Subject: desktop glue dispensing robot

Hello,

We supply assembly equipment to machine builders. They need a desktop glue dispensing robot to stand in their own benches and cells, where it lays dots, lines and arcs of adhesive that are now laid by hand. We expect to sell 300 a year and want to buy it at about 2,500 euros.

It must cover 300 x 300 mm, with 100 mm of vertical travel, and bring the needle back within 0.1 mm. Work and fixture weigh up to 10 kg and stand up to 80 mm high; some parts lie flat on the table. Our customers' fixtures use M4 screws on a 25 mm grid. The head must also carry other tools of up to 5 kg. Level moves should reach 900 mm/s empty and 600 mm/s loaded.

The bench space is 600 mm wide, 700 mm deep and 700 mm high, for everything that moves, but without the hand-held pendant. Two people lift it, so it may weigh 55 kg at most.

There is 220 V, with 1.2 kW at most, and air at 5 bar that can rise to 7. Glue comes from a pressure tank at up to 7 bar, through a 6 mm hose. The needles are Luer-lock types to ISO 80369-7, of several lengths. We stock the teach pendant: 24 V, RS-232, nine-pin D-sub.

It runs two shifts in a clean workshop, and glue will drip. Glue also cures inside, so the operator must be able to take off whatever it wets, clean it and put it back without teaching the points again. An emergency stop must cut the motors' power within a second, and nothing on the head may fall when the power goes.

The maker is a machining and sheet-metal shop. Tooling may cost 15,000 euros in all, and its fitters have no equipment for aligning guides.

Regards

## Design

**What should move**

The first choice is whether the work moves or the bridge does. A fixed table under a travelling bridge saves depth, but uprights, beam, head and a 5 kg tool come to about 22 kg, and a bridge that wide wants a belt on each side. A table with saddle and 10 kg of work is about 13.8 kg on one belt. A 300 mm table with a 300 mm stroke sweeps 600 mm, which the 700 mm depth allows. So the table runs fore and aft (Y), the head crosses a fixed bridge (X), and a slide lowers the valve (Z).

For X and Y I compare screws with belts. At 900 mm/s a screw of 10 mm lead would turn at 5,400 rpm, where a stepper has little torque left. A 20-tooth pulley of 3 mm pitch moves 60 mm a turn, so 900 rpm is enough. The price decides for open-loop steppers instead of servos. The loaded table needs 13.8 kg x 1.7 m/s² = 23 N, plus some 7 N of friction. The 0.98 N m motor keeps about half its torque at 700 mm/s: 0.49 N m / 9.55 mm = 51 N. At that acceleration 600 mm/s takes 106 mm of run-up. The loaded head weighs about 10 kg and needs less, so X gets the same motor.

The belt's two strands pull 100 N on the motor shaft, which may take 1.5 N m at the motor's face. The pulleys therefore have no hub and sit over the shaft, with the belt's middle 14.5 mm from the face: 1.45 N m at rest. On Z, with the slide at the top, the 55 N load adds 37 N: 137 N x 14.5 mm = 2.0 N m, which is too much. Before release the belts need less tension, set by gauge and checked for tooth jump, or the motors stronger bearings. Wheels are sawn from toothed bar, and all three axes share idler, axle and belt clamp.

**A base that aligns itself**

A cast base would need patterns and much machining. I use aluminium extrusions, sawn and milled. One die gives both sides, since the section only has to be turned end for end; nose, beam, beam cover and Y cover make five dies in all. The side's section includes the ledge for a 10 mm steel base plate, which is laser-cut, with milled rail seats. The plate weighs about 12 kg. At 15 mm it would add 6 kg, which the limit of 55 kg hardly allows.

One rail of each pair lies against a milled shoulder. Dowels locate plate, sides, uprights and beam, with slots where spacing may vary. This replaces the alignment that the fitters can't do.

The uprights are 15 mm steel plate, laser-cut, with the tops milled. Their hard case is a crash: a 10.2 kg head at 1 m/s squeezes two 280 N/mm bumpers by 4.3 mm, which gives 2.4 kN. Each upright takes half over 275 mm of free height, so its top corner sees 1.2 kN x 275 / 2 = 165 N m. One M8 in a seat 15 mm wide holds at most 17 kN x 7.5 mm = 128 N m, so a milled gusset stiffens each corner; its M5 screws add 6 kN x 45 mm = 270 N m. The upright is 64 mm deep there and sees 165,000 / (64 x 15² / 6) = 69 MPa, where S235 yields at 235 MPa.

**Keeping glue off the Y guides**

Two 15 mm rails and the belt lie inside the base. Two shoes on the ball blocks reach up through a slot in the folded steel deck, and a crowned cover bridges that slot. A U-shaped saddle passes under the cover's edges and up both sides to the table. Drips run off the crown. The table is 10 mm aluminium 6061 plate: 98 N at its edge, 116 mm beyond the saddle, bends a strip as wide as the saddle by 0.07 mm, where 6 mm would give 0.32 mm. It has 12 x 12 M4 threads at 25 mm pitch.

**The head**

X runs on two 12 mm rails inside the beam. The carriage is milled from bar and reaches forward above and below the beam's cover.

For Z, a motor standing on a screw would begin at the rail's top, 594 mm above the bench, and end at 707.5 mm with its brake. That breaks the height limit. A belt lets the motor lie horizontally, and the cover ends at 622 mm. Slide and tool weigh 64 N. A tension spring lifts with 9 N at the top and 25 N at the bottom, which leaves at most 55 N; the 1.63 N m motor gives 0.65 x 1.63 / 9.55 mm = 111 N. The spring can't hold a 5 kg tool, so the motor has a 2 N m power-off brake, which holds 209 N.

**The valve**

Air under a 20 mm piston lifts a hardened 4 mm needle off a 60 degree seat. At 5 bar that is 151 N against a closing spring of about 55 N. Glue at 7 bar pushes up with only 9 N, so the valve stays shut without air. The fluid body is stainless steel and the cylinder anodised aluminium, both milled from square bar. A window between their seals shows a leak. The valve and its bracket come off with two screws, and two dowels bring them back. Three rows of holes, 8 mm apart, put the needle at the bottom of its stroke 9 mm above the table, 1 mm above it, or low enough for short needles. The nozzle ends in a 6% Luer cone with a locking nut.

**Wiring, building and service**

Motors, rails, belts, switches and supplies are bought. The 48 V and 24 V supplies, the drivers and the motion board sit on the floor plate, which comes off downwards. 1.2 kW at 220 V is 5.5 A, so the inlet has a 6.3 A fuse. Leads climb behind the right upright and enter a cable chain on the beam. Hoses hang in slack loops between clamps on head, beam and base. The dispensing controller is a narrow box hung on the left upright, mostly within the beam's width, and widens the robot by only 16.5 mm.

Assembly runs from base plate and side frames through Y drive, nose, stop button, deck and table to the wired floor, then beam, X drive, head, valve and controller. The Y idler is tensioned through the deck's slot.

**Check against the brief**

- Travel 300 x 300 x 100 mm: met; the needle reaches the whole table.
- Return within 0.1 mm: to be tested. One microstep is 60 / 6,400 = 0.009 mm.
- Work 80 mm high, and flat work: met. The raised needle clears 109, 101 or 93 mm, by row.
- 10 kg on the table, 5 kg on the head: drives and brake suffice by the forces above, but the Z motor's shaft load is still too high; stiffness under load is to be tested.
- M4 grid, Luer needles, pendant socket, 6 mm glue hose: met.
- 900 and 600 mm/s: to be tested. The loaded table needs 30 N of the 51 N that its motor gives. Empty, 900 mm/s within the stroke takes 2.7 m/s²: 21 N for the 5.2 kg head, of 41 N.
- Space of 600 x 700 x 700 mm: met, at 507 mm wide, about 615 mm deep with table travel and hoses, and 624 mm high with the screw heads on top.
- 55 kg: 50 kg estimated, to be weighed.
- 1.2 kW: met; the supplies deliver 400 W.
- 7 bar in valve and cylinder, two-shift life, refitting without teaching: to be tested.
- Motor power off within a second: designed for 0.5 s, to be tested.
- Nothing falls: met, 209 N against 64 N.
- No aligning equipment: served by the shoulders and dowels, to be tested on the first build.
- Price and tooling: not costed; 2,500 and 15,000 euros need quotes before release. Open-loop motors, shared belt parts and only five dies serve them.

Some weak spots stay open. A lost step goes unseen until the next homing: the robot must home between parts, or the motors need encoders. X and Y have no brake and can coast to their bumpers in a power cut, so guards must cover the full travel. Only covers and the blocks' wipers seal the guides; if glue gets past them in a drip trial, the slots need lip seals.

The stop button has a yellow housing of its own, milled from bar and screwed to the base's right side. Among the buttons on the nose it would be covered: fully forward, the table's edge would stand about 20 mm ahead of it and 30 mm above it, so it would have to be reached from below. Beside the base its head begins 54 mm beyond the table's edge and is pressed from above, and a guard no wider than the base leaves it free.

Builders have to guard the table's overhang at both ends. A five-pin socket at the back takes their guards' switches, in two pairs that stand in series with the stop button's two contacts. An open guard thus stops the robot as the button does, and with nothing plugged in the motors get no power.

design.py (build123d, millimetres) builds the pieces and their assembly, and ends with product, the parts list, where each made piece names the folder of its shop programs. Its other words: bodies: what moves as one, the first standing still; joins: how the copies of a body hold; joints: a tree, each at 0 in the pose drawn; stops: copies that meet at the end of a range; loops: pins that close a linkage; couples: gears, screws, belts and cables; springs: their two ends; cables: drawn only; order: each copy with the way it comes from, and how far; show: about six seconds of the product at work; beside: lies by the product; carries: the load of its use; yearly: how many are made in a year; spec: the ratings, loads, sizes and flows of such a product; drives: what moves each axis; tools: tool points with their payload. Part 1 of 5:

FILE: design.py
"""Desktop glue dispensing robot, 300 x 300 x 100: a table (Y) under a fixed bridge (X) whose head lowers (Z) a needle valve."""

import math
from collections import namedtuple
from functools import cache

from build123d import *


# ---------------------------------------------------------------- strokes and pose
XY_STROKE, Z_STROKE, OVERRUN = 300, 100, 1.5  # bumpers and buffers stand OVERRUN beyond the software limits
HEAD_X, TABLE_Y, NEEDLE_Y = -36, 196, 230

# ---------------------------------------------------------------- base: x across, y from the front wall, z from the bench
FOOT_D, FOOT_H, FOOT_Y = 36, 8, (42, 435)
BASE_HALF, BASE_REAR, BASE_TOP = 191, 460, 102
SIDE_WALL, SIDE_FRONT = 6, 11
INNER = BASE_HALF - SIDE_WALL
COAT_PLAY = 0.3  # at each side of a powder-coated piece that goes between two others
NOSE_HALF = DECK_HALF = INNER - COAT_PLAY
GROOVE_Z, GROOVE_W, GROOVE_DEPTH = (63, 93), 4.5, 2.5
FLOOR_T, DECK_T, DECK_FLANGE = 2, 2, 15
FLOOR_TOP = FOOT_H + FLOOR_T
RIB_T, RIB_X, RIB_SCREW_X = 8, 169, 177
LEDGE_TOP, LEDGE_X, LEDGE_SCREW_X = 60, 160, 168
PLATE_T, PLATE_HALF, PLATE_Y, SEAT = 10, 176, (15, 456), 1  # SEAT: depth of a rail's seat
PLATE_TOP = LEDGE_TOP + PLATE_T
DECK_SLOT, DECK_SLOT_Y = 37, (34, 426)
DECK_SCREW_Y, DECK_REAR_SCREW_X = (165, 435), (-110, 110)
DECK_POST_X, DECK_POST_Y = 106, (165, 295)  # four posts carry the deck beside its slot
CHEEK_T, NOSE_WALL, NOSE_FLANGE, NOSE_FLANGE_T = 8, 3.5, 24, 5
NOSE_KNEE, NOSE_TIP, NOSE_BROW = (0, 35), (-33, 55), (-17, BASE_TOP)
NOSE_PORTS = [(-25, 57), (-10, 95), (5, 26.5)]  # screw ports
BUTTON_X, BUTTON_UP = (0, 33, 66, 99), 25
STOP_AT, STOP_LEAD_Z = (220, 46), 42  # beside the base, where neither the table nor a guard round its path covers the stop button
HOUSING_REACH, HOUSING_HALF, HOUSING_LOW, HOUSING_WALL, HOUSING_FOOT, HOUSING_SCREW_Y = 240, 24, 30, 3.5, (34, 5), (17, 75)  # HOUSING_FOOT: half its length, and its thickness
FASCIA_H, FASCIA_T, BUTTON_HOLE, STOP_HOLE = 42, 1, 16.2, 22.3
PENDANT_SOCKET, JACK_PITCH = (129, 18.5), 25  # D-sub DE-9

# ---------------------------------------------------------------- belt drive, the same on all axes: z = 0 is the face that carries the idler
TEETH, BELT_PITCH, BELT_W, BELT_BACK = 20, 3, 15, 1.2  # HTD 3M
LEAD = TEETH * BELT_PITCH
PULLEY_R = round(LEAD / 2 / math.pi - 0.38, 2)
TOOTH_D, TOOTH_DEPTH, TOOTH_TIP = 1.9, 1.25, 0.2
BELT_Z, TOOTHED, CARRIED_Z = 2, (1.5, 17.5), 20  # CARRIED_Z: underside of the moving plate
FLANGE_T, FLANGE_D, FLANGE_BORE, FLANGE_FLARE, RIM = 1, 24, 15, (19.5, 0.5), 0.4  # RIM: rolled over into a flange's countersink
# A belt is tensioned to 50 N a strand, and runs 14.5 before the motor's face: 1.45 N m, where the motor allows 75 N at 20 mm.
MOUNT_T, MOTOR_FACE, MOTOR_RECESS, MOTOR_PLATE = 8, -5, 60, (84, 60, 14)
MOTOR_W, MOTOR_HOLES, PILOT_D, SHAFT_L, MOTOR_FLANGE = 57.2, 47.2, 38.1, 20.6, 5  # NEMA 23 face
SHORT_MOTOR, LONG_MOTOR, BRAKE = (55, 6.35), (78.5, 8), (50, 35)  # length and shaft; diameter and length of the Z motor's brake
EAR_X, EAR_Y, TENSION = 35.5, 14, 1.5  # the idlers shift by TENSION each way in their slots
AXLE_WASHER, AXLE_NUT = (10, 5.3, 1), (8, 2.7)  # ISO 7089 and ISO 4035, M5
BEARING_BORE, BEARING_D, BEARING_W, BEARING_Z = 5, 11, 5, 4.5  # 685
CLAMP_TEETH, CLAMP_Y, CLAMP_SCREW, CLAMP_MOUTH = 7, (-3, 13), (7, 2), 2
CLAMP_L = CLAMP_TEETH * BELT_PITCH  # it ends midway between two teeth
SENSOR_SCREW, FLAG_L, FLAG_SCREW, FLAG_T, FLAG_DROP, Y_FLAG_DROP = 8.5, 16, (4, -6.5), 1, 13, 18
LEAD_HOLE = 5.5  # for a home switch's lead in its bush
# Two bumpers of 280 N/mm take the loaded table at full speed, 6.9 J, in 5 mm, and the loaded head in 4.3 mm.
BUMPER_D, BUMPER_L, BUMPER_STUD = 16, 25, 5
WASHER_T = 0.8
Guide = namedtuple("Guide", "width height pitch block_w block_l top under holes thread")
MGN12 = Guide(12, 8, 25, 27, 45.4, 13, 3, 20, 3.5)  # MGN12H
MGN15 = Guide(15, 10, 40, 32, 58.8, 16, 4, 25, 4)  # MGN15H

# ---------------------------------------------------------------- Y axis
Y_RAIL_X, Y_RAIL_L, Y_BLOCK = 52, 440, 30
Y_IDLER, Y_MOTOR, Y_SENSOR_X, Y_BUMPER_X = 48.5, 413, 99, 88
Y_MOUNT = PLATE_TOP + MOTOR_PLATE[2]
SHOE_X, SHOE_RIB, SHOE_L, SHOE_T, SHOE_LUG = (22, 69), 35, 96, 9, (97, 36)  # the lug's reach and length
STOP_BLOCK, STOP_SCREW_X = (36, 20, 27), 11
SHOE_Z = PLATE_TOP - SEAT + MGN15.top
SADDLE, SADDLE_GAP, SADDLE_FLOOR = (128, 68), 92, 8
SADDLE_Z = Y_MOUNT + CARRIED_Z
TABLE_W, TABLE_T, TABLE_Z, TABLE_SCREW, TABLE_GRID = 300, 10, 131, (55, 28), 25
CROWN_HALF, CROWN_EDGE, CROWN_TOP, CROWN_T, CROWN_LIP = 41, 119.5, 127, 3, 114
END_BLOCK_Y, END_BLOCK_LEDGE, END_BLOCK_BEVEL = (8, 24), 10, 5

# ---------------------------------------------------------------- bridge
UPRIGHT_T, UPRIGHT_Y, UPRIGHT_TOP, UPRIGHT_KNEE, UPRIGHT_TOP_Y = 15, (325, 410), 352, 228, 346
UPRIGHT_BOLT_Y, UPRIGHT_BOLT_Z = (342, 393), (36, 77)
UPRIGHT_X = BASE_HALF + UPRIGHT_T / 2
GUSSET, GUSSET_T, GUSSET_Y, GUSSET_SCREW = (62, 92), 14, 371, (45, 60)
# the beam's pieces: x along it, y up from its middle, z forward from its web
BEAM_Y, BEAM_Z, BEAM_HALF = 377, 401, 235
BEAM_TOP, BEAM_BOTTOM, BEAM_REAR = 52, UPRIGHT_TOP - BEAM_Z, BEAM_Y - UPRIGHT_Y[1]
BEAM_ROOF, BEAM_SOLE, BEAM_BACK, BEAM_ROOF_FRONT, BEAM_SOLE_FRONT = 3.5, 6, 4, 31, 18
BEAM_BOLT_Z, BEAM_DOWEL_Z, BEAM_WINDOW = -18.5, 10, (146, 35)
X_RAIL_Y, X_RAIL_L, X_BLOCK, X_IDLER, X_MOTOR, X_SENSOR, X_FLAG = 27, 410, 23, -221, 190, -184, -29
X_RAIL_Z = CARRIED_Z - MGN12.top
CAP_T, FRONT_HALF, FRONT_Z, FRONT_T, FRONT_BAND, FRONT_BOW, FRONT_SCREW_Y = 10, 41.5, 39, 3, 13, 4, 6
CARRIAGE_W, CARRIAGE_T, LIP_Y, LIP_T, SPACER_Z = 76, 8, 42.5, 5, (41, 57)
WING, X_BUMPER_Z = (58.5, 35), 24.5  # the carriage's wings reach past its blocks, to the bumpers
LIP_SCREW_X, SPACER_SCREW, SPACER_DOWEL_Y, LIP_LEAD, SPACER_LEAD = 24, (30, 21), 32, 1, 1.5
HOOD_X, HOOD_Y, HOOD_DEPTH, HOOD_T, HOOD_LIP = (141, 234), (-68, 39), 42, 1.2, 14
HARNESS_X, HARNESS_Z, CABLE_DROP_X, ROOF_HOLE = 188, -54, 222, 18
LINK_PITCH, LINK_W, LINK_H, LINK_BEND, LINKS, LYING_LINKS = 20, 28, 15, 40, 24, 11
CHAIN_START, CHAIN_END, CHAIN_Y = 192, -22, 394  # its first pin on the beam, its last pin on the head
CHAIN_SCREWS = 10  # apart, in an end link
CHAIN_R = LINK_PITCH / 2 / math.sin(math.radians(LINK_BEND / 2))
CHAIN_LOW = BEAM_Z + BEAM_TOP + LINK_H / 2
CHAIN_HIGH = CHAIN_LOW + 2 * CHAIN_R

# ---------------------------------------------------------------- head: x across, y up from the bench, z forward from the back plate
HEAD_Y = BEAM_Y - SPACER_Z[1] - MOUNT_T
COVER_HALF, COVER_Y, COVER_T, COVER_R = 42, (334, 622), 1.5, 12
COVER_FRONT, COVER_NECK, COVER_REAR, COVER_STEP = 50, -24, -96, ((505, -24), (531, -66))
COVER_SCREW_Y, CAP_SCREW_X, AIR_OUTLET = (347, 540), 14, (528, -34)
BACK_HALF, BACK_Y = COVER_HALF - COVER_T, (336, COVER_Y[1] - COVER_T)
Z_BELT_X, Z_MOTOR, Z_IDLER, Z_CLAMP, Z_SENSOR = -11, 573, 346.5, 490, 520
Z_RAIL_X, Z_RAIL_L, Z_BLOCKS, Z_BLOCK = 23, 232, 528, 30
Z_RAIL_Y = Z_BLOCKS - Z_STROKE / 2
SLIDE_T, SLIDE_HALF, SLIDE_NECK, SLIDE_TOP, SLIDE_SHOULDER = 10, 38.5, 30, 600, (420, 432)
PAD_L, PAD_GAP, LUG_Z = 137, 121, 10  # the slide's pad ends in two lugs, which stand before the blocks' end caps
BUFFER_D, BUFFER_BORE, BUFFER_L, STOP_FOOT = 20, 8.5, 8.5, (14, 9)  # spring tube ISO 10069-1, on a foot that lifts it to the lugs
SPRING_X, SPRING_POSTS, POST_D = -33, (444, 612), 4
BALANCE = dict(wire=1.2, outer=12, active_coils=105, free_length=146, initial_tension=6, fitted_length=SPRING_POSTS[1] - SPRING_POSTS[0] - POST_D)  # 9 to 25 N for a slide of 15 N
SHELF_X, SHELF_T, SHELF_DROP, SHELF_SCREWS = (-22, 2), 3, 30, ((-16, -4), 492)
TOOL_HALF, TOOL_Y, TOOL_REAR, TOOL_GROOVE, GROOVE_LEAD, TOOL_HOLE_X = 38, (311, 321), -10, 2, 0.7, 30
HEAD_HOSES, BEAM_HOSES, BASE_HOSES = (-30, 538), (-80, 0), (-176, 78)  # hose clamps behind the Z cap, the beam and the base

# ---------------------------------------------------------------- valve: z up from the foot of its fluid body
VALVE_Z, VALVE_W, FLUID_H, CYLINDER_TOP, VALVE_CAP_T = 306, 28, 27, 103, 5
BRACKET_T, BRACKET_HALF, BRACKET_H, BRACKET_SCREW_X = 6, 26, 30, 19
BRACKET_GUIDE, BRACKET_DOWEL_X, BODY_SCREW = 2.5, 11, (5, 21)
BRACKET_SLIP = 3.02  # its hole and slot, once anodised, slip over the 3 mm dowels by hand
# The bracket has a row of holes for each height of the valve. At the bottom of the Z stroke the needle is 9 above the table in the first, for work in a fixture,
# and 1 above it in the second, for flat work; the third is for short needles, and to touch off on the table.
VALVE_DROPS = (0, 8, 16)
TOOL_FRONT = HEAD_Y - NEEDLE_Y - VALVE_W / 2 - BRACKET_T
TIE_SCREW, WEEP_W, WEEP_Z, TAG_SCREW, CLIP_HOLE = 10.5, 15, (34, 48), (5.5, 6.5), (10.5, 50)
AIR_PORT, VENT_PORT, GLUE_PORT = (-6, 66), (6, 93), (0, 16)
BORE_D, BORE_FLOOR, PISTON_Z, PISTON_BOSS, LIFT, CAP_SPIGOT = 20, 63, (71, 79), 85, 1, 4
MOUTH_D, MOUTH_Z = 21.2, 87  # the piston's seal passes the vent untouched
NEEDLE_D, BUSH_D, BUSH_L, SEAL_D, SEAL_W = 4, 10, 4, 6.5, 1.9
GLAND_AF, GLAND_HEAD, GLAND_SEAT, GLAND_L = 12, 3, (11, 3), 10
CHAMBER_D, SEAT_D, SEAT_MOUTH, SEAT_Z, SEAT_L, OUTLET_D = 5, 2, 3, -8, 2.5, 2.5
NOZZLE_AF, NOZZLE_HEX, SPOUT_D, TIP_Z = 14, -7, 7.5, -56
LUER_Z, LUER_D, HUB_MOUTH, HUB_LUGS, HUB_BARREL = (-35, -27), 3.97, 4.29, 7.8, 6.6  # 6% Luer cone and Luer-lock hub, ISO 80369-7
HUB_TOP, HUB_L, HUB_LUG_T = round(LUER_Z[0] + (HUB_MOUTH - LUER_D) / 0.06, 1), 13, 1
LUER_NUT_D, LUER_NUT_TOP, LUER_NUT_NECK = 13, -10, (10.5, -20)  # the nut is M10 x 1
KNOB_D, KNOB_Z = 22, (122, 129)
CLOSING = dict(wire=1.6, outer=15, active_coils=4, free_length=28, fitted_length=CYLINDER_TOP - CAP_SPIGOT - PISTON_Z[1])  # 54 N

# ---------------------------------------------------------------- dispensing controller: from the middle of its front's lower edge
BOX_HALF, BOX_DEPTH, BOX_H, BOX_T, BOX_AT = 27, 118, 193, 1.5, (197, 24)
LID_T, LID_SPIGOT, LID_EAVE, BOX_SCREW_Y, BOX_SCREW_X = 4, 8, 1.5, (20, 98), 14
BOX_TAB, BOX_HANGER = (165, 90, 180), (150, (105, 165))
BOX_STAY = (45, LEDGE_TOP - RIB_T / 2 - BOX_AT[1])  # a screw through a spacer into the side's rib
SHOT, LAMP, ROCKERS, DIAL, PEDAL, REGULATOR, GAUGE = (0, 176), (0, 164), ((0, 153), (0, 137)), (-13, 112), (13, 112), (0, 78), (0, 28)
ROCKER_HOLE, AIR_IN, AIR_OUT, SIGNAL = (22, 10), (0, 70), (14, 92), (5, 160)
SOLENOID_Y, SOLENOID_Z, TIMER = (58, 98), 123, (23, 30, 70)

# ---------------------------------------------------------------- electrics on the floor and the rear panel
MOTOR_SUPPLY, LOGIC_SUPPLY = (215, 115, 30), (99, 82, 30)
MOTOR_SUPPLY_AT, LOGIC_SUPPLY_AT, RELAY_AT, STRIP_AT, EARTH_AT = (-98, 297), (-112, 110), (5, 225), (38, 310), (-60, 432)
PLATE_EARTH, REAR_EARTH = (-100, 414), (-78, 20)
LOOM_AT, LOOM_TOP, LOOM_CLIP_Y = (60, 443), 24, (170, 330)  # the plug of the front's leads stands just inside the rear opening
DRIVER, DRIVER_X, DRIVER_Y = (118, 75.5, 34), 116, (119, 242, 365)
BOARD, BOARD_T, BOARD_AT, BOARD_SCREW, STANDOFF_H = (110, 90), 1.6, (3, 115), (50, 40), 8
PLUGS = {"24 V": (-47, 12), "48 V": (-47, -26), "driver 1": (47, -22), "driver 2": (47, -7), "driver 3": (47, 8), "fan": (47, 23),
         "Y home": (34, -38), "pendant": (18, -38), "stop": (3, -38), "buttons": (-15, -38),
         "X home": (30, 38), "Z home": (14, 38), "relay": (-2, 38), "dispenser": (-18, 38), "brake": (-30, 38), "guard": (-42, 38)}
REAR_Z, INLET_X, IO_X, GUARD_X, FAN_X, HARNESS_IN_X, FAN_W, FAN_SCREW, INLET_HOLE, INLET_SCREW = 36, -120, -62, -38, 110, 168, 40, 16, (47, 28), 29

# ---------------------------------------------------------------- teach pendant: from the middle of its face's lower edge
PENDANT_AT, PENDANT_H, PENDANT_T, PENDANT_HEAD, PENDANT_GRIP, PENDANT_NECK = (381, 200, 67), 199, 26, 102, 78, (108, 120)
DISPLAY, DISPLAY_Z, KEY, KEY_PITCH, KEY_Z = (70, 57), 154, (10.5, 11), (13.7, 14.2), 58
DISH, PENDANT_SEAM, PENDANT_SLOT = (86, 72, 1.2), 10, (18, 6, 50)  # the dish round the display; the slot in the right side
FERRITE_D, FERRITE_L, COIL_AT, COIL_R, LEAD_D = 19, 38, (317, 102), 73, 5

# ---------------------------------------------------------------- frames of the sub-assemblies
UP, DOWN, LEFT, RIGHT, FORE, AFT = (0, 0, 1), (0, 0, -1), (-1, 0, 0), (1, 0, 0), (0, -1, 0), (0, 1, 0)
UPRIGHTED = Rot(90, 0, 0)
BEAM = Pos(0, BEAM_Y, BEAM_Z) * UPRIGHTED
CARRIAGE = BEAM * Pos(HEAD_X, 0, 0)
HEAD = Pos(HEAD_X, HEAD_Y, 0) * UPRIGHTED
TABLE = Pos(0, TABLE_Y, 0)
VALVE = Pos(HEAD_X, NEEDLE_Y, VALVE_Z)
BOX = Pos(-BASE_HALF - UPRIGHT_T - BOX_HALF, *BOX_AT)
PENDANT = Pos(*PENDANT_AT)
PANEL_TILT = math.degrees(math.atan2(NOSE_BROW[0] - NOSE_TIP[0], NOSE_BROW[1] - NOSE_TIP[1]))
PANEL = Pos(0, *NOSE_TIP) * Rot(90 - PANEL_TILT, 0, 0) * Pos(0, BUTTON_UP, 0)
Axis3 = namedtuple("Axis3", "name frame motor idler clamp")
Y_AXIS = Axis3("Y", Pos(0, 0, Y_MOUNT) * Rot(0, 0, 90), Y_MOTOR, Y_IDLER, TABLE_Y)
X_AXIS = Axis3("X", BEAM, X_MOTOR, X_IDLER, HEAD_X)
Z_AXIS = Axis3("Z", HEAD * Pos(Z_BELT_X, 0, 0) * Rot(0, 0, 90), Z_MOTOR, Z_IDLER, Z_CLAMP)
AXES = (Y_AXIS, X_AXIS, Z_AXIS)


# ================================================================ features
ADD, CUT = Mode.ADD, Mode.SUBTRACT
PITCH = {3: 0.5, 4: 0.7, 5: 0.8, 6: 1, 8: 1.25}
CLEARANCE = {3: 3.4, 4: 4.5, 5: 5.5, 6: 6.6, 8: 9}
COUNTERBORE = {3: 6, 4: 8, 5: 10, 6: 11}
DOWEL_PRESS = 0.02  # a dowel is pressed into one piece, and slips into the other
DOWEL_FLOAT = 1  # each way along a slot
EDGE_BREAK = 0.3
POINT = math.tan(math.radians(31))  # of a 118 degree drill
Holes = namedtuple("Holes", "kind points way d depth through mouth sunk pitch plain", defaults=(False, 0, 0, 0, 0))


def pm(size):
    return (-size, size)


def about(middle, size):
    return (middle - size / 2, middle + size / 2)


def row(middle, pitch, count):
    return [middle + (k - (count - 1) / 2) * pitch for k in range(count)]


def grid(xs, ys, zs):
    many = lambda v: v if isinstance(v, (tuple, list)) else [v]
    return [(x, y, z) for x in many(xs) for y in many(ys) for z in many(zs)]


def tapped(points, way, size, depth, through=False, pitch=None, plain=0):
    """plain: how much of a through hole's far end has no thread."""
    return Holes("tap", points, way, size, depth, through, pitch=pitch or PITCH[size], plain=plain)


def cleared(points, way, size, depth, sunk=0):
    """Clearance holes for screws, counterbored if sunk."""
    return Holes("drill", points, way, CLEARANCE[size], depth, True, COUNTERBORE[size] if sunk else 0, sunk)


def countersunk(points, way, size, depth):
    return Holes("sink", points, way, CLEARANCE[size], depth, True, 2.24 * size)


def drilled(points, way, d, depth, through=True):
    return Holes("drill", points, way, d, depth, through)


def recessed(points, way, d, depth):
    return Holes("flat", points, way, d, depth)


def reamed(points, way, d, depth, through=False):
    """H7, with a lead-in of 0.3."""
    return Holes("ream", points, way, d, depth, through, d + 0.6)


def bored(points, way, d, depth, through=False):
    """H7 with a flat floor, and a lead-in of 0.5."""
    return Holes("bore", points, way, d, depth, through, d + 1)


def pilot(holes):
    """The first drill of these holes: its diameter, and how deep that diameter goes."""
    if holes.kind == "tap":
        return round(holes.d - holes.pitch + 0.01, 1), holes.depth + (0 if holes.through else 1.6 * holes.pitch)
    if holes.kind == "ream":
        return round(holes.d - 0.2, 1), holes.depth + (0 if holes.through else 0.52)
    return holes.d, holes.depth


def drill(table):
    """Cuts a piece's table of holes."""
    for holes in table.values():
        r, (first, deep) = holes.d / 2, pilot(holes)
        mouth = [(r, 0)]
        if holes.mouth:
            mouth = [(holes.mouth / 2, 0), *([(holes.mouth / 2, holes.sunk), (r, holes.sunk)] if holes.sunk else [(r, holes.mouth / 2 - r)])]
        if holes.through or holes.kind in ("flat", "bore"):
            end = [(first / 2, holes.depth - holes.plain), (first / 2, holes.depth)] * bool(holes.plain) + [(0, holes.depth)]
        else:
            end = [(first / 2, holes.depth), (first / 2, deep)] * (deep > holes.depth) + [(0, deep + first / 2 * POINT)]
        with BuildSketch(Plane.XZ) as half:
            Polygon((0, 0), *mouth, (r, holes.depth - holes.plain), *end, align=None)
        tool = revolve(half.sketch, Axis.Z, mode=Mode.PRIVATE)
        with Locations(*[Plane(point, z_dir=holes.way) for point in holes.points]):
            add(tool, mode=CUT)


def block(x, y, z, mode=ADD):
    """A box between three pairs of limits."""
    with Locations((sum(x) / 2, sum(y) / 2, sum(z) / 2)):
        Box(*(abs(b - a) for a, b in (x, y, z)), mode=mode)


def barrel(start, way, d, length, mode=ADD):
    with Locations(Plane(start, z_dir=way)):
        Cylinder(d / 2, length, align=(Align.CENTER, Align.CENTER, Align.MIN), mode=mode)


def outline(*corners):
    """A flat face from corners (u, v), rounded where a radius follows."""
    area = sum(a[0] * b[1] - a[1] * b[0] for a, b in zip(corners, corners[1:] + corners[:1]))
    with BuildSketch() as face:
        Polygon(*[c[:2] for c in corners[::1 if area > 0 else -1]], align=None)
        for u, v, r in (c for c in corners if len(c) == 3):
            fillet(face.vertices().sort_by_distance((u, v, 0))[0], r)
    return face.sketch


def oblong(u, v, r=0):
    return outline(*[(a, b, r) if r else (a, b) for a, b in ((u[0], v[0]), (u[1], v[0]), (u[1], v[1]), (u[0], v[1]))])


def mirrored(*half):
    """Corners of the right half, and those of the left half after them."""
    return (*half, *[(-u, *rest) for u, *rest in reversed(half)])


def prism(face, axis, limits, mode=ADD):
    """Extrudes a face drawn in (y, z), (x, z) or (x, y) along X, Y or Z."""
    plane, way = {"X": (Plane.YZ, RIGHT), "Y": (Plane.XZ, AFT), "Z": (Plane.XY, UP)}[axis]
    extrude(Pos(Vector(way) * limits[0]) * (plane * face), limits[1] - limits[0], dir=way, mode=mode)


def turn(*profile, mode=ADD):
    """Revolves corners (diameter, z) about Z."""
    revolve(Plane.XZ * outline(*[(d / 2, *rest) for d, *rest in profile]), Axis.Z, mode=mode)


def hexagon(across):
    with BuildSketch() as face:
        RegularPolygon(across / 2, 6, major_radius=False)
    return face.sketch


def slot(middle, length, width, angle=0):
    with BuildSketch() as face:
        with Locations(middle):
            SlotOverall(length, width, rotation=angle)
    return face.sketch


def dowel_slot(middle, d, angle=0):
    """Takes the second of two dowels. It points at the first, so that their distance may vary."""
    return slot(middle, d + 2 * DOWEL_FLOAT, d, angle)


def fold(start, end, out, up, height, t, r=None):
    """A square bend and its flange. start to end is the sharp outer corner; the sheet arrives along out and leaves along up."""
    bend = t + (r or t)
    plane = Plane(start, x_dir=out, z_dir=Vector(out).cross(Vector(up)))
    with BuildSketch() as section:
        with Locations((-bend, bend)):
            Circle(bend)
            Circle(bend - t, mode=CUT)
        with Locations((-bend / 2, bend / 2)):
            Rectangle(bend, bend, mode=Mode.INTERSECT)
        with Locations((-t / 2, (bend + height) / 2)):
            Rectangle(t, height - bend)
    along = Vector(end) - Vector(start)
    extrude(plane * section.sketch, along.length, dir=along.normalized())


def vee(u, v, size):
    """A square on its corner: along an edge it cuts a 45 degree chamfer of that size, along a face a V groove."""
    return outline((u - size, v), (u, v - size), (u + size, v), (u, v + size))


def rail_holes(guide, length, middle=0):
    return row(middle, guide.pitch, (length - 10) // guide.pitch + 1)


def block_holes(guide, middle, apart):
    """Places of the screws along a pair of blocks."""
    return [middle + a + b for a in pm(apart) for b in pm(guide.holes / 2)]


# ================================================================ base
FLOOR_SCREW_Y, PLATE_SCREW_Y, NOSE_SCREW_Y = (120, 240, 360), (70, 190, 310, 430), 17.5
UPRIGHT_DOWEL_Y = sum(UPRIGHT_BOLT_Y) / 2
SIDE_SLOT = dowel_slot((UPRIGHT_DOWEL_Y, UPRIGHT_BOLT_Z[1]), 6, 90)  # for the upright's upper dowel
REAR_SCREW_Z = (FLOOR_TOP + RIB_T / 2, LEDGE_TOP - RIB_T / 2)


def side_section(hand):
    grooves = [c for z in GROOVE_Z for a, b in [about(z, GROOVE_W)]
               for c in ((BASE_HALF, a), (BASE_HALF - GROOVE_DEPTH, a, 0.5), (BASE_HALF - GROOVE_DEPTH, b, 0.5), (BASE_HALF, b))]
    corners = [(INNER, FOOT_H), (BASE_HALF, FOOT_H, 1), *grooves, (BASE_HALF, BASE_TOP, 2), (INNER, BASE_TOP), (INNER, LEDGE_TOP, 1),
               (LEDGE_X, LEDGE_TOP, 0.5), (LEDGE_X, LEDGE_TOP - RIB_T, 1), (INNER, LEDGE_TOP - RIB_T, 2),
               (INNER, FLOOR_TOP + RIB_T), (RIB_X, FLOOR_TOP + RIB_T, 1), (RIB_X, FLOOR_TOP, 0.5), (INNER, FLOOR_TOP)]
    return outline(*[(hand * x, *rest) for x, *rest in corners])


def side_holes(hand):
    inward, outward = (-hand, 0, 0), (hand, 0, 0)
    return {
        "upright": cleared(grid(hand * INNER, UPRIGHT_BOLT_Y, UPRIGHT_BOLT_Z), outward, 6, SIDE_WALL),
        "dowel": reamed(grid(hand * BASE_HALF, UPRIGHT_DOWEL_Y, UPRIGHT_BOLT_Z[0]), inward, 6, SIDE_WALL, True),
        "deck": cleared(grid(hand * BASE_HALF, DECK_SCREW_Y, GROOVE_Z[1]), inward, 3, SIDE_WALL, GROOVE_DEPTH),
        "plate": tapped(grid(hand * LEDGE_SCREW_X, PLATE_SCREW_Y, LEDGE_TOP), DOWN, 5, RIB_T, True),
        "plate dowel": reamed(grid(hand * LEDGE_SCREW_X, UPRIGHT_DOWEL_Y, LEDGE_TOP), DOWN, 6, RIB_T, True),
        "floor": tapped(grid(hand * RIB_SCREW_X, FLOOR_SCREW_Y + FOOT_Y, FLOOR_TOP), UP, 4, RIB_T, True),
        "nose": countersunk(grid(hand * RIB_SCREW_X, NOSE_SCREW_Y, FLOOR_TOP), UP, 4, RIB_T),
        "rear": tapped(grid(hand * RIB_SCREW_X, BASE_REAR, REAR_SCREW_Z), FORE, 4, 10),
        **({"stay": tapped(grid(-BASE_HALF, BOX_AT[0] + BOX_STAY[0], BOX_AT[1] + BOX_STAY[1]), RIGHT, 4, 10)} if hand < 0 else
           {"housing": tapped(grid(BASE_HALF, HOUSING_SCREW_Y, LEDGE_TOP - RIB_T / 2), LEFT, 4, 10),
            "stop lead": drilled(grid(BASE_HALF, STOP_AT[1], STOP_LEAD_Z), LEFT, LEAD_HOLE, SIDE_WALL)}),
    }


def make_side(hand):
    """Extruded side of the base; hand is -1 on the left and 1 on the right."""
    with BuildPart() as side:
        prism(side_section(hand), "Y", (SIDE_FRONT, BASE_REAR))
        prism(SIDE_SLOT, "X", sorted((hand * INNER, hand * BASE_HALF)), CUT)
        drill(side_holes(hand))
    return side.part


NOSE_FLANGE_Z = (FLOOR_TOP + RIB_T, FLOOR_TOP + RIB_T + NOSE_FLANGE_T)
PANEL_IN = tuple((PANEL * Pos(0, 0, -1)).position - PANEL.position)
NOSE_HOLES = {
    "button": drilled([tuple((PANEL * Pos(x, 0, 0)).position) for x in BUTTON_X], PANEL_IN, BUTTON_HOLE, NOSE_WALL + 0.5),
    "jack": tapped(grid(about(PENDANT_SOCKET[0], JACK_PITCH), 0, PENDANT_SOCKET[1]), AFT, 3, 7),
    "side": tapped(grid(pm(RIB_SCREW_X), NOSE_SCREW_Y, NOSE_FLANGE_Z[0]), UP, 4, NOSE_FLANGE_T, True),
    "left": tapped([(-NOSE_HALF, *port) for port in NOSE_PORTS], RIGHT, 4, 10),
    "right": tapped([(NOSE_HALF, *port) for port in NOSE_PORTS], LEFT, 4, 10),
}
SOCKET_WINDOW = oblong(about(PENDANT_SOCKET[0], 19.5), about(PENDANT_SOCKET[1], 11), 2.6)


def nose_section():
    ledge = BASE_TOP - DECK_T
    with BuildSketch() as section:
        with BuildSketch(mode=Mode.PRIVATE) as skin:
            add(outline((0, FOOT_H), NOSE_KNEE, NOSE_TIP, NOSE_BROW, (NOSE_FLANGE, BASE_TOP), (NOSE_FLANGE, FOOT_H)))
            offset(amount=-NOSE_WALL, kind=Kind.INTERSECTION)
        add(outline((0, FOOT_H), (*NOSE_KNEE, 2), (*NOSE_TIP, 2), (*NOSE_BROW, 4), (0, BASE_TOP), (0, ledge), (14, ledge), (14, FOOT_H)))
        add(skin.sketch, mode=CUT)
        add(oblong((NOSE_WALL, NOSE_FLANGE), (0, BASE_TOP - NOSE_WALL)), mode=CUT)
        add(oblong((-8, 14), (ledge - NOSE_WALL, ledge)))
        add(oblong((NOSE_WALL, NOSE_FLANGE), NOSE_FLANGE_Z))
        with Locations(*NOSE_PORTS):
            Circle(4.2)
        with Locations((PANEL.position.Y, PANEL.position.Z)):
            Rectangle(2 * FASCIA_T, FASCIA_H + 0.6, rotation=-PANEL_TILT, mode=CUT)
    return section.sketch


def make_nose():
    """Extruded front of the base; its slope has a recess for the fascia."""
    with BuildPart() as nose:
        prism(nose_section(), "X", pm(NOSE_HALF))
        prism(SOCKET_WINDOW, "Y", (0, NOSE_FLANGE), CUT)
        drill(NOSE_HOLES)
    return nose.part


FASCIA_HOLES = {"button": drilled(grid(BUTTON_X, 0, 0), DOWN, BUTTON_HOLE, FASCIA_T)}


def make_fascia():
    """The self-adhesive plate under the buttons."""
    with BuildPart() as fascia:
        prism(oblong(pm(INNER - 0.5), pm(FASCIA_H / 2), 1), "Z", (-FASCIA_T, 0))
        drill(FASCIA_HOLES)
    return fascia.part


def cheek_holes(hand):
    return {"nose": countersunk([(hand * (NOSE_HALF + CHEEK_T), *port) for port in NOSE_PORTS], (-hand, 0, 0), 4, CHEEK_T)}


def cheek_outline():
    return outline((0, FOOT_H, 1), (*NOSE_KNEE, 6), (*NOSE_TIP, 2), (*NOSE_BROW, 4), (SIDE_FRONT, BASE_TOP), (SIDE_FRONT, FOOT_H))


def make_cheek(hand):
    """Closes an end of the nose."""
    with BuildPart() as cheek:
        prism(cheek_outline(), "X", sorted((hand * NOSE_HALF, hand * (NOSE_HALF + CHEEK_T))))
        drill(cheek_holes(hand))
    return cheek.part


HOUSING_HOLES = {
    "button": drilled([(*STOP_AT, BASE_TOP)], DOWN, STOP_HOLE, HOUSING_WALL),
    "side": cleared(grid(BASE_HALF + HOUSING_FOOT[1], HOUSING_SCREW_Y, LEDGE_TOP - RIB_T / 2), LEFT, 4, HOUSING_FOOT[1]),
}


def make_stop_housing():
    """Carries the stop button. The base closes its open side; it is open below, for the nut's spanner"""
    front, rear = about(STOP_AT[1], 2 * HOUSING_HALF)
    with BuildPart() as housing:
        block((BASE_HALF, BASE_HALF + HOUSING_FOOT[1]), about(STOP_AT[1], 2 * HOUSING_FOOT[0]), (HOUSING_LOW, BASE_TOP))
        prism(outline((BASE_HALF, front), (HOUSING_REACH, front, 5), (HOUSING_REACH, rear, 5), (BASE_HALF, rear)), "Z", (HOUSING_LOW, BASE_TOP))
        prism(oblong((front + HOUSING_WALL, rear - HOUSING_WALL), (HOUSING_LOW - 10, BASE_TOP - HOUSING_WALL), 5), "X", (BASE_HALF, HOUSING_REACH - HOUSING_WALL), CUT)
        drill(HOUSING_HOLES)
    return housing.part


Y_STOP_Y = about(NEEDLE_Y, XY_STROKE + SHOE_LUG[1] + 2 * (OVERRUN + BUMPER_L) + STOP_BLOCK[1])
Y_HOME = NEEDLE_Y - XY_STROKE / 2
RISER_SCREW_X, RISER_HALF, RISER_T = 17, 10, 6
PLATE_HOLES = {
    "side": cleared(grid(pm(LEDGE_SCREW_X), PLATE_SCREW_Y, PLATE_TOP), DOWN, 5, PLATE_T),
    "dowel": reamed(grid(pm(LEDGE_SCREW_X), UPRIGHT_DOWEL_Y, PLATE_TOP), DOWN, 6 - DOWEL_PRESS, PLATE_T, True),  # they set the bridge square to the rails
    "rail": tapped(grid(pm(Y_RAIL_X), rail_holes(MGN15, Y_RAIL_L, NEEDLE_Y), PLATE_TOP - SEAT), DOWN, 3, PLATE_T - SEAT, True),
    "sensor": tapped(grid(Y_SENSOR_X, about(Y_HOME, 2 * SENSOR_SCREW), PLATE_TOP), DOWN, 3, PLATE_T, True),
    "lead": drilled(grid(Y_SENSOR_X, Y_HOME, PLATE_TOP), DOWN, LEAD_HOLE, PLATE_T),
    "motor": tapped(grid(pm(EAR_Y), about(Y_MOTOR, 2 * EAR_X), PLATE_TOP), DOWN, 4, PLATE_T, True),
    "riser": tapped(grid(pm(RISER_SCREW_X), Y_IDLER, PLATE_TOP), DOWN, 4, PLATE_T, True),
    "stop": tapped(grid([x + side for x in pm(Y_BUMPER_X) for side in pm(STOP_SCREW_X)], Y_STOP_Y, PLATE_TOP), DOWN, 6, PLATE_T, True),
    "post": tapped(grid(pm(DECK_POST_X), DECK_POST_Y, PLATE_TOP), DOWN, 4, PLATE_T, True),
    "earth": tapped(grid(*PLATE_EARTH, LEDGE_TOP), UP, 4, PLATE_T, True),
}
Y_SEATS = [(-Y_RAIL_X - MGN15.width / 2, -Y_RAIL_X + MGN15.width / 2 + 2), about(Y_RAIL_X, MGN15.width + 2)]  # the left rail lies against a shoulder


def base_plate_outline():
    with BuildSketch() as face:
        add(oblong(pm(PLATE_HALF), PLATE_Y, 4))
        add(oblong(pm(MOTOR_RECESS / 2), about(Y_MOTOR, MOTOR_RECESS), 4), mode=CUT)
    return face.sketch


def make_base_plate():
    """Carries the Y rails and drive"""
    with BuildPart() as plate:
        prism(base_plate_outline(), "Z", (LEDGE_TOP, PLATE_TOP))
        for seat in Y_SEATS:
            block(seat, PLATE_Y, (PLATE_TOP - SEAT, PLATE_TOP), CUT)
        drill(PLATE_HOLES)
    return plate.part


END_BLOCK_SCREW = (25, 21)
DECK_HOLES = {
    "left": drilled(grid(-DECK_HALF, DECK_SCREW_Y, GROOVE_Z[1]), RIGHT, 4.2, DECK_T),
    "right": drilled(grid(DECK_HALF, DECK_SCREW_Y, GROOVE_Z[1]), LEFT, 4.2, DECK_T),
    "rear": drilled(grid(DECK_REAR_SCREW_X, BASE_REAR, GROOVE_Z[1]), FORE, 4.2, DECK_T),
    "block": cleared(grid(pm(END_BLOCK_SCREW[0]), (END_BLOCK_SCREW[1], BASE_REAR - END_BLOCK_SCREW[1]), BASE_TOP - DECK_T), UP, 4, DECK_T),
    "post": cleared(grid(pm(DECK_POST_X), DECK_POST_Y, BASE_TOP), DOWN, 4, DECK_T),
}


def make_deck():
    bend = 2 * DECK_T
    with BuildPart() as deck:
        block(pm(DECK_HALF - bend), (0, BASE_REAR - bend), (BASE_TOP - DECK_T, BASE_TOP))
        for hand in pm(1):
            fold((hand * DECK_HALF, 16, BASE_TOP), (hand * DECK_HALF, BASE_REAR - bend, BASE_TOP), (hand, 0, 0), DOWN, DECK_FLANGE, DECK_T)
            block((hand * (DECK_HALF - bend), hand * (NOSE_HALF - COAT_PLAY)), (0, 14), (BASE_TOP - DECK_T, BASE_TOP))
        fold((bend - DECK_HALF, BASE_REAR, BASE_TOP), (DECK_HALF - bend, BASE_REAR, BASE_TOP), AFT, DOWN, DECK_FLANGE, DECK_T)
        prism(oblong(pm(DECK_SLOT), DECK_SLOT_Y, 2), "Z", (BASE_TOP - DECK_T, BASE_TOP), CUT)
        drill(DECK_HOLES)
    return deck.part


SUPPLY_SCREWS = {MOTOR_SUPPLY: (4, grid(pm(25), pm(75), 0)), LOGIC_SUPPLY: (3, grid(0, about(1.5, 55), 0))}  # as on LRS-350 and LRS-50


def on_floor(at, points, z=FLOOR_TOP):
    return [(at[0] + x, at[1] + y, z) for x, y, _ in points]


DRIVER_SCREWS, RELAY_SCREWS, STRIP_SCREWS, LOOM_SCREWS = grid(0, pm(DRIVER[0] / 2 - 3), 3), grid(0, pm(22), 3), grid(0, pm(32), 3), grid(pm(23), 0, 3)
BOARD_HOLES = {"screw": drilled(grid(pm(BOARD_SCREW[0]), pm(BOARD_SCREW[1]), BOARD_T), DOWN, 3.2, BOARD_T)}
FLOOR_HOLES = {
    "side": cleared(grid(pm(RIB_SCREW_X), FLOOR_SCREW_Y, FOOT_H), UP, 4, FLOOR_T),
    "foot": cleared(grid(pm(RIB_SCREW_X), FOOT_Y, FOOT_H), UP, 4, FLOOR_T),
    **{name: cleared(on_floor(at, [(-x, -y, z) for x, y, z in points], FOOT_H), UP, size, FLOOR_T)
       for name, at, (size, points) in (("48 V", MOTOR_SUPPLY_AT, SUPPLY_SCREWS[MOTOR_SUPPLY]), ("24 V", LOGIC_SUPPLY_AT, SUPPLY_SCREWS[LOGIC_SUPPLY]))},
    "stud": drilled([p for at, points in (*[((DRIVER_X, y), DRIVER_SCREWS) for y in DRIVER_Y], (RELAY_AT, RELAY_SCREWS), (STRIP_AT, STRIP_SCREWS), (LOOM_AT, LOOM_SCREWS))
                     for p in on_floor(at, points, FOOT_H)], UP, 3, FLOOR_T),
    "standoff": drilled(on_floor(BOARD_AT, BOARD_HOLES["screw"].points, FOOT_H), UP, 4.2, FLOOR_T),
    "earth": drilled([(*EARTH_AT, FOOT_H)], UP, 4, FLOOR_T),
}


def make_floor():
    """Carries the electrics; the fan draws air in through the slots at its front"""
    with BuildPart() as floor:
        prism(oblong(pm(INNER - 0.5), (NOSE_WALL + 0.5, BASE_REAR), 2), "Z", (FOOT_H, FLOOR_TOP))
        for x in row(-40, 10, 18):
            prism(slot((x, 42), 30, 4, 90), "Z", (FOOT_H, FLOOR_TOP), CUT)
        drill(FLOOR_HOLES)
    return floor.part


REAR_FACE = BASE_REAR + FLOOR_T
REAR_HOLES = {
    "side": cleared(grid(pm(RIB_SCREW_X), REAR_FACE, REAR_SCREW_Z), FORE, 4, FLOOR_T),
    "deck": cleared(grid(DECK_REAR_SCREW_X, REAR_FACE, GROOVE_Z[1]), FORE, 3, FLOOR_T),
    "fan": cleared(grid(about(FAN_X, 2 * FAN_SCREW), REAR_FACE, about(REAR_Z, 2 * FAN_SCREW)), FORE, 3, FLOOR_T),
    "inlet": drilled(grid(about(INLET_X, 2 * INLET_SCREW), REAR_FACE, REAR_Z), FORE, 4.2, FLOOR_T),
    "earth": drilled(grid(REAR_EARTH[0], REAR_FACE, REAR_EARTH[1]), FORE, 4, FLOOR_T),
    "hoses": drilled(grid(BASE_HOSES[0], REAR_FACE, BASE_HOSES[1]), FORE, 4.2, FLOOR_T),
    "io": drilled(grid((IO_X, GUARD_X), REAR_FACE, REAR_Z), FORE, 12.2, FLOOR_T),
    "harness": drilled(grid(HARNESS_IN_X, REAR_FACE, REAR_Z), FORE, 20.2, FLOOR_T),
}
FAN_GRILLE = [slot((FAN_X, z), length, 4) for z, length in zip(row(REAR_Z, 6.5, 5), (20, 34, 37, 34, 20))]


def make_rear_panel():
    """With the mains inlet, the fan's grille and three sockets"""
    with BuildPart() as panel:
        prism(oblong(pm(BASE_HALF), (FOOT_H, BASE_TOP), 2), "Y", (BASE_REAR, REAR_FACE))
        prism(oblong(about(INLET_X, INLET_HOLE[0]), about(REAR_Z, INLET_HOLE[1]), 1), "Y", (BASE_REAR, REAR_FACE), CUT)
        for opening in FAN_GRILLE:
            prism(opening, "Y", (BASE_REAR, REAR_FACE), CUT)
        drill(REAR_HOLES)
    return panel.part


# ================================================================ belt drive
def motor_holes(x, y, thread=-MOTOR_FACE):
    """For the pilot and the four screws of a motor's face."""
    return {"pilot": bored(grid(x, y, MOTOR_FACE), UP, PILOT_D + 0.1, -MOTOR_FACE, True),
            "motor": tapped(grid(about(x, MOTOR_HOLES), about(y, MOTOR_HOLES), MOTOR_FACE), UP, 4, thread, thread == -MOTOR_FACE)}


def idler_slots(middle, angle=0):
    """The seat of the axle's washer, and the slot in which the axle shifts to tension the belt."""
    return [slot(middle, width + 2 * TENSION, width, angle) for width in (AXLE_WASHER[0] + 0.5, AXLE_WASHER[1])]


MOTOR_PLATE_HOLES = {**motor_holes(0, 0), "ear": cleared(grid(pm(EAR_X), pm(EAR_Y), 0), DOWN, 4, MOTOR_PLATE[2], 4.5)}


def make_motor_plate():
    """A bridge over the base plate's window, which holds the Y motor close under its pulley"""
    length, wide, high = MOTOR_PLATE
    with BuildPart() as plate:
        prism(oblong(pm(length / 2), pm(wide / 2), 4), "Z", (-high, 0))
        block(pm(MOTOR_RECESS / 2), pm(wide / 2), (-high, MOTOR_FACE), CUT)
        drill(MOTOR_PLATE_HOLES)
    return plate.part


@cache
def toothed_bar():
    """Section of HTD 3M pulley stock."""
    with BuildSketch() as section:
        Circle(PULLEY_R)
        with PolarLocations(PULLEY_R - TOOTH_DEPTH + TOOTH_D, TEETH):
            SlotOverall(2 * TOOTH_D, TOOTH_D, mode=CUT)
        fillet(section.vertices().filter_by(lambda corner: Vector(corner).length > PULLEY_R - 0.01), TOOTH_TIP)
    return section.sketch


WHEEL_Z = (TOOTHED[0] - FLANGE_T, TOOTHED[1] + FLANGE_T)
FLANGE_SEAT, SET_SCREW_Z = FLANGE_BORE - 0.02, BELT_Z + BELT_W / 2
PULLEY_HOLES = {name: tapped([(-PULLEY_R * x, -PULLEY_R * y, SET_SCREW_Z)], (x, y, 0), 3, PULLEY_R - 2, True) for name, x, y in (("first", -1, 0), ("second", 0, -1))}


def flange_seat(end, root, rolled=False):
    """From a wheel's end to its teeth: as turned, or with the rim rolled over and the groove that the roller leaves."""
    inward = math.copysign(1, root - end)
    if not rolled:
        return [(FLANGE_SEAT - 0.4, end), (FLANGE_SEAT, end + 0.2 * inward), (FLANGE_SEAT, root)]
    groove = [(FLANGE_SEAT - 1.8, end), (FLANGE_SEAT - 1, end + 0.3 * inward), (FLANGE_SEAT - 0.2, end)]
    return [*groove, (FLANGE_BORE + 2 * RIM, end), (FLANGE_SEAT, end + (RIM + (FLANGE_BORE - FLANGE_SEAT) / 2) * inward), (FLANGE_SEAT, root)]


def wheel_body(rolled):
    prism(toothed_bar(), "Z", TOOTHED)
    turn((0, WHEEL_Z[0]), *flange_seat(WHEEL_Z[0], TOOTHED[0], rolled), *flange_seat(WHEEL_Z[1], TOOTHED[1], rolled)[::-1], (0, WHEEL_Z[1]))


def make_pulley(shaft, rolled=True):
    """Has no hub, so that it sits close to the motor; two set screws between its teeth bear on the shaft's flats"""
    with BuildPart() as pulley:
        wheel_body(rolled)
        drill({"shaft": reamed(grid(0, 0, WHEEL_Z[0]), UP, shaft, WHEEL_Z[1] - WHEEL_Z[0], True), **PULLEY_HOLES})
    return pulley.part


IDLER_LIP = 9
IDLER_HOLES = {"seat": bored(grid(0, 0, WHEEL_Z[1]), DOWN, BEARING_D - 0.01, WHEEL_Z[1] - BEARING_Z)}


def make_idler(rolled=True):
    """Runs on two bearings that are pressed down onto its lip"""
    with BuildPart() as idler:
        wheel_body(rolled)
        barrel((0, 0, 0), UP, IDLER_LIP, WHEEL_Z[1], CUT)
        drill(IDLER_HOLES)
    return idler.part


FLANGE_SINK = [(FLANGE_BORE + 2 * RIM, FLANGE_T), (FLANGE_BORE, FLANGE_T - RIM)]


def make_flange():
    """Its face toward the belt, z = 0, is flared; the wheel's rim is rolled into its countersink"""
    with BuildPart() as flange:
        turn((FLANGE_BORE, 0), (FLANGE_FLARE[0], 0), (FLANGE_D, FLANGE_FLARE[1]), (FLANGE_D, FLANGE_T), *FLANGE_SINK)
    return flange.part


AXLE_NECK, AXLE_THREAD, AXLE_KEY, AXLE_SOCKET = BEARING_Z + 2 * BEARING_W, (-13, 1), 3, 2.2
RING_LAND = 6.8  # touches only a bearing's inner ring
AXLE_PROFILE = [(3.8, AXLE_THREAD[0]), (5, AXLE_THREAD[0] + 0.6), (5, AXLE_NECK), (RING_LAND, AXLE_NECK), (RING_LAND, AXLE_NECK + 0.5),
                (10, AXLE_NECK + 0.5), (10, WHEEL_Z[1] - 0.4), (9.2, WHEEL_Z[1])]
AXLE_HOLES = {"socket": drilled(grid(0, 0, WHEEL_Z[1]), DOWN, AXLE_KEY - 0.05, AXLE_SOCKET + 0.4, False)}


def make_axle():
    """A shoulder screw that clamps the idler's inner rings"""
    with BuildPart() as axle:
        turn((0, AXLE_THREAD[0]), *AXLE_PROFILE, (0, WHEEL_Z[1]))
        drill(AXLE_HOLES)
        prism(hexagon(AXLE_KEY), "Z", (WHEEL_Z[1] - AXLE_SOCKET, WHEEL_Z[1]), CUT)
    return axle.part


SLEEVE_BORE, SLEEVE_D = 5.1, IDLER_LIP - 0.6
SLEEVE_PROFILE = [(RING_LAND, BEARING_Z), (RING_LAND, BEARING_Z - 0.5), (SLEEVE_D, BEARING_Z - 0.5), (SLEEVE_D, 0)]


def make_axle_sleeve():
    """Its wide foot keeps the belt's pull off the axle's thread"""
    with BuildPart() as sleeve:
        turn((SLEEVE_BORE, BEARING_Z), *SLEEVE_PROFILE, (SLEEVE_BORE, 0))
    return sleeve.part


CLAMP_FOOT, CLAMP_SLIT, CLAMP_ROOF = 1, (PULLEY_R, PULLEY_R + BELT_BACK - 0.1), BELT_Z + BELT_W + 0.3
CLAMP_HOLES = {
    "screw": tapped(grid(pm(CLAMP_SCREW[0]), CLAMP_SCREW[1], CARRIED_Z), DOWN, 3, 7),
    "dowel": reamed(grid(0, CLAMP_SCREW[1], CARRIED_Z), DOWN, 3 - DOWEL_PRESS, 5),
    "tooth": drilled(grid(row(0, BELT_PITCH, CLAMP_TEETH), PULLEY_R - TOOTH_DEPTH + TOOTH_D / 2, CLAMP_FOOT), UP, TOOTH_D, CLAMP_ROOF - CLAMP_FOOT, False),
}


def make_belt_clamp():
    """A slit that squeezes the belt's back by 0.1, so that it has no backlash, and grooves that take its teeth; a V leads the belt in"""
    with BuildPart() as clamp:
        prism(oblong(pm(CLAMP_L / 2), CLAMP_Y, 1), "Z", (CLAMP_FOOT, CARRIED_Z))
        block(pm(CLAMP_L / 2), CLAMP_SLIT, (CLAMP_FOOT, CLAMP_ROOF), CUT)
        prism(vee(PULLEY_R, CLAMP_FOOT, CLAMP_MOUTH), "X", pm(CLAMP_L / 2), CUT)
        drill(CLAMP_HOLES)
    return clamp.part


def clamp_dowel(x, y, z):
    """The hole in a moving plate that finds the belt clamp's dowel."""
    return reamed(grid(x, y, z), UP, 3, 3.5)


def bumper_thread(points, way):
    return tapped(points, way, 4, BUMPER_STUD + 1.1)


FLAG_HOLES = {"screw": cleared(grid(pm(FLAG_SCREW[0]), FLAG_SCREW[1], -FLAG_T), UP, 3, FLAG_T)}


def make_flag(drop):
    """Breaks the beam of a home switch"""
    with BuildPart() as flag:
        block(pm(FLAG_L / 2), (FLAG_SCREW[1] - 4.5, -1.5 * FLAG_T), (-FLAG_T, 0))
        fold((-FLAG_L / 2, FLAG_T / 2, 0), (FLAG_L / 2, FLAG_T / 2, 0), AFT, DOWN, drop, FLAG_T)
        drill(FLAG_HOLES)
    return flag.part

# ================================================================ Y axis
RISER_HOLES = {"axle": tapped(grid(0, 0, Y_MOUNT), DOWN, 5, Y_MOUNT - PLATE_TOP, True)}
RISER_FOOT = PLATE_TOP + RISER_T
RISER_SLOTS = [slot((x, 0), CLEARANCE[4] + 2 * TENSION, CLEARANCE[4], 90) for x in pm(RISER_SCREW_X)]


def make_riser():
    """Carries the Y idler; its slots, reached through the deck's opening, tension the belt"""
    with BuildPart() as riser:
        prism(oblong(pm(RISER_SCREW_X + 7), pm(RISER_HALF), 3), "Z", (PLATE_TOP, RISER_FOOT))
        prism(oblong(pm(RISER_HALF), pm(RISER_HALF), 2), "Z", (RISER_FOOT, Y_MOUNT))
        for opening in RISER_SLOTS:
            prism(opening, "Z", (PLATE_TOP, RISER_FOOT), CUT)
        drill(RISER_HOLES)
    return riser.part


SADDLE_SCREW = ((SHOE_X[0] + SHOE_RIB) / 2, 25)
SHOE_HOLES = {
    "block": cleared(grid(about(Y_RAIL_X, MGN15.holes), block_holes(MGN15, 0, Y_BLOCK), SHOE_Z + SHOE_T), DOWN, 3, SHOE_T, 4.5),
    "flag": tapped(grid(Y_SENSOR_X + FLAG_SCREW[1], pm(FLAG_SCREW[0]), SHOE_Z + SHOE_T), DOWN, 3, SHOE_T, True),
    "saddle": tapped(grid(SADDLE_SCREW[0], pm(SADDLE_SCREW[1]), SADDLE_Z), DOWN, 4, 10),
    "dowel": reamed(grid(SADDLE_SCREW[0], 0, SADDLE_Z), DOWN, 4 - DOWEL_PRESS, 6),
}


def make_shoe():
    """Sits on two blocks and reaches up through the deck; its lug meets the bumpers"""
    (inner, outer), (reach, lug) = SHOE_X, SHOE_LUG
    half = [(inner, SHOE_L / 2, 2), (outer, SHOE_L / 2, 2), (outer, lug / 2, 8.5), (reach, lug / 2, 1)]
    with BuildPart() as shoe:
        prism(outline(*half, *[(x, -y, r) for x, y, r in reversed(half)]), "Z", (SHOE_Z, SHOE_Z + SHOE_T))
        prism(oblong((inner, SHOE_RIB), pm(SADDLE[1] / 2)), "Z", (SHOE_Z + SHOE_T, SADDLE_Z))
        drill(SHOE_HOLES)
    return shoe.part


STOP_BLOCK_HOLES = {
    "plate": cleared(grid(pm(STOP_SCREW_X), 0, PLATE_TOP + STOP_BLOCK[2]), DOWN, 6, STOP_BLOCK[2], 11),
    "bumper": bumper_thread(grid(0, STOP_BLOCK[1] / 2, SHOE_Z + SHOE_T / 2), FORE),
}


def make_stop_block():
    """Holds a bumper level with a shoe's lug"""
    wide, deep, high = STOP_BLOCK
    with BuildPart() as stop:
        prism(oblong(pm(wide / 2), pm(deep / 2), 2), "Z", (PLATE_TOP, PLATE_TOP + high))
        drill(STOP_BLOCK_HOLES)
    return stop.part


SADDLE_HOLES = {
    "shoe": cleared(grid(pm(SADDLE_SCREW[0]), pm(SADDLE_SCREW[1]), SADDLE_Z + SADDLE_FLOOR), DOWN, 5, SADDLE_FLOOR, 5),  # wide for their M4 screws
    "shoe dowel": reamed(grid(-SADDLE_SCREW[0], 0, SADDLE_Z), UP, 4, 4.5),
    "clamp": cleared(grid(-CLAMP_SCREW[1], pm(CLAMP_SCREW[0]), SADDLE_Z + SADDLE_FLOOR), DOWN, 3, SADDLE_FLOOR, 3.2),
    "clamp dowel": clamp_dowel(-CLAMP_SCREW[1], 0, SADDLE_Z),
    "table": tapped(grid(pm(TABLE_SCREW[0]), pm(TABLE_SCREW[1]), TABLE_Z), DOWN, 5, 11),
    "dowel": reamed(grid(pm(TABLE_SCREW[0]), 0, TABLE_Z), DOWN, 4 - DOWEL_PRESS, 6),
}
SADDLE_SLOT = (dowel_slot((SADDLE_SCREW[0], 0), 4), (SADDLE_Z, SADDLE_Z + SADDLE_HOLES["shoe dowel"].depth))


def make_saddle():
    """A U round the Y cover. The right shoe's dowel stands in a slot, so that the rails' spacing puts no load on the blocks."""
    with BuildPart() as saddle:
        prism(oblong(pm(SADDLE[0] / 2), pm(SADDLE[1] / 2), 2), "Z", (SADDLE_Z, TABLE_Z))
        block(pm(SADDLE_GAP / 2), pm(SADDLE[1] / 2), (SADDLE_Z + SADDLE_FLOOR, TABLE_Z), CUT)
        prism(SADDLE_SLOT[0], "Z", SADDLE_SLOT[1], CUT)
        drill(SADDLE_HOLES)
    return saddle.part


TABLE_TOP = TABLE_Z + TABLE_T
TABLE_HOLES = {
    "grid": tapped(grid(row(0, TABLE_GRID, 12), row(0, TABLE_GRID, 12), TABLE_TOP), DOWN, 4, TABLE_T, True, plain=1.5)._replace(mouth=4 + 2 * EDGE_BREAK),
    "saddle": cleared(grid(pm(TABLE_SCREW[0]), pm(TABLE_SCREW[1]), TABLE_TOP), DOWN, 5, TABLE_T, 5.5),
    "dowel": reamed(grid(-TABLE_SCREW[0], 0, TABLE_TOP), DOWN, 4, TABLE_T, True),
    "sight": drilled(grid(TABLE_SCREW[0], 0, TABLE_TOP), DOWN, 3.8, TABLE_T)._replace(mouth=4 + 2 * EDGE_BREAK),  # over the right dowel
}
TABLE_SLOT = (dowel_slot((TABLE_SCREW[0], 0), 4), (TABLE_Z, TABLE_Z + 7))  # in the underside, for the right dowel


def make_table():
    with BuildPart() as table:
        prism(oblong(pm(TABLE_W / 2), pm(TABLE_W / 2), 2), "Z", (TABLE_Z, TABLE_TOP))
        prism(TABLE_SLOT[0], "Z", TABLE_SLOT[1], CUT)
        drill(TABLE_HOLES)
    return table.part


CROWN_R = (CROWN_HALF ** 2 + (CROWN_TOP - CROWN_EDGE) ** 2) / 2 / (CROWN_TOP - CROWN_EDGE)
CROWN_AXIS = CROWN_TOP - CROWN_R
CROWN_SCREW_Y = END_BLOCK_Y[1] + END_BLOCK_LEDGE / 2


def crown(half, proud, foot):
    """The face under the Y cover's arc, raised by proud."""
    with BuildSketch() as face:
        with Locations((0, CROWN_AXIS)):
            Circle(CROWN_R + proud)
        add(oblong(pm(half), (foot, CROWN_TOP + 10)), mode=Mode.INTERSECT)
    return face.sketch


def y_cover_section():
    with BuildSketch() as section:
        add(crown(CROWN_HALF, 0, CROWN_LIP))
        add(crown(CROWN_HALF - CROWN_T, -CROWN_T, BASE_TOP), mode=CUT)
    return section.sketch


Y_COVER_Y = (END_BLOCK_Y[1] + 0.3, BASE_REAR - END_BLOCK_Y[1] - 0.3)
Y_COVER_HOLES = {"screw": countersunk(grid(0, (CROWN_SCREW_Y, BASE_REAR - CROWN_SCREW_Y), CROWN_TOP), DOWN, 3, CROWN_T + 0.1)}


def make_y_cover():
    with BuildPart() as cover:
        prism(y_cover_section(), "Y", Y_COVER_Y)
        drill(Y_COVER_HOLES)
    return cover.part


END_BLOCK_HOLES = {
    "deck": tapped(grid(pm(END_BLOCK_SCREW[0]), END_BLOCK_SCREW[1], BASE_TOP), UP, 4, 9),
    "cover": tapped(grid(0, CROWN_SCREW_Y, CROWN_TOP - CROWN_T), DOWN, 3, 9),
}
END_BLOCK_PROUD = 1.5
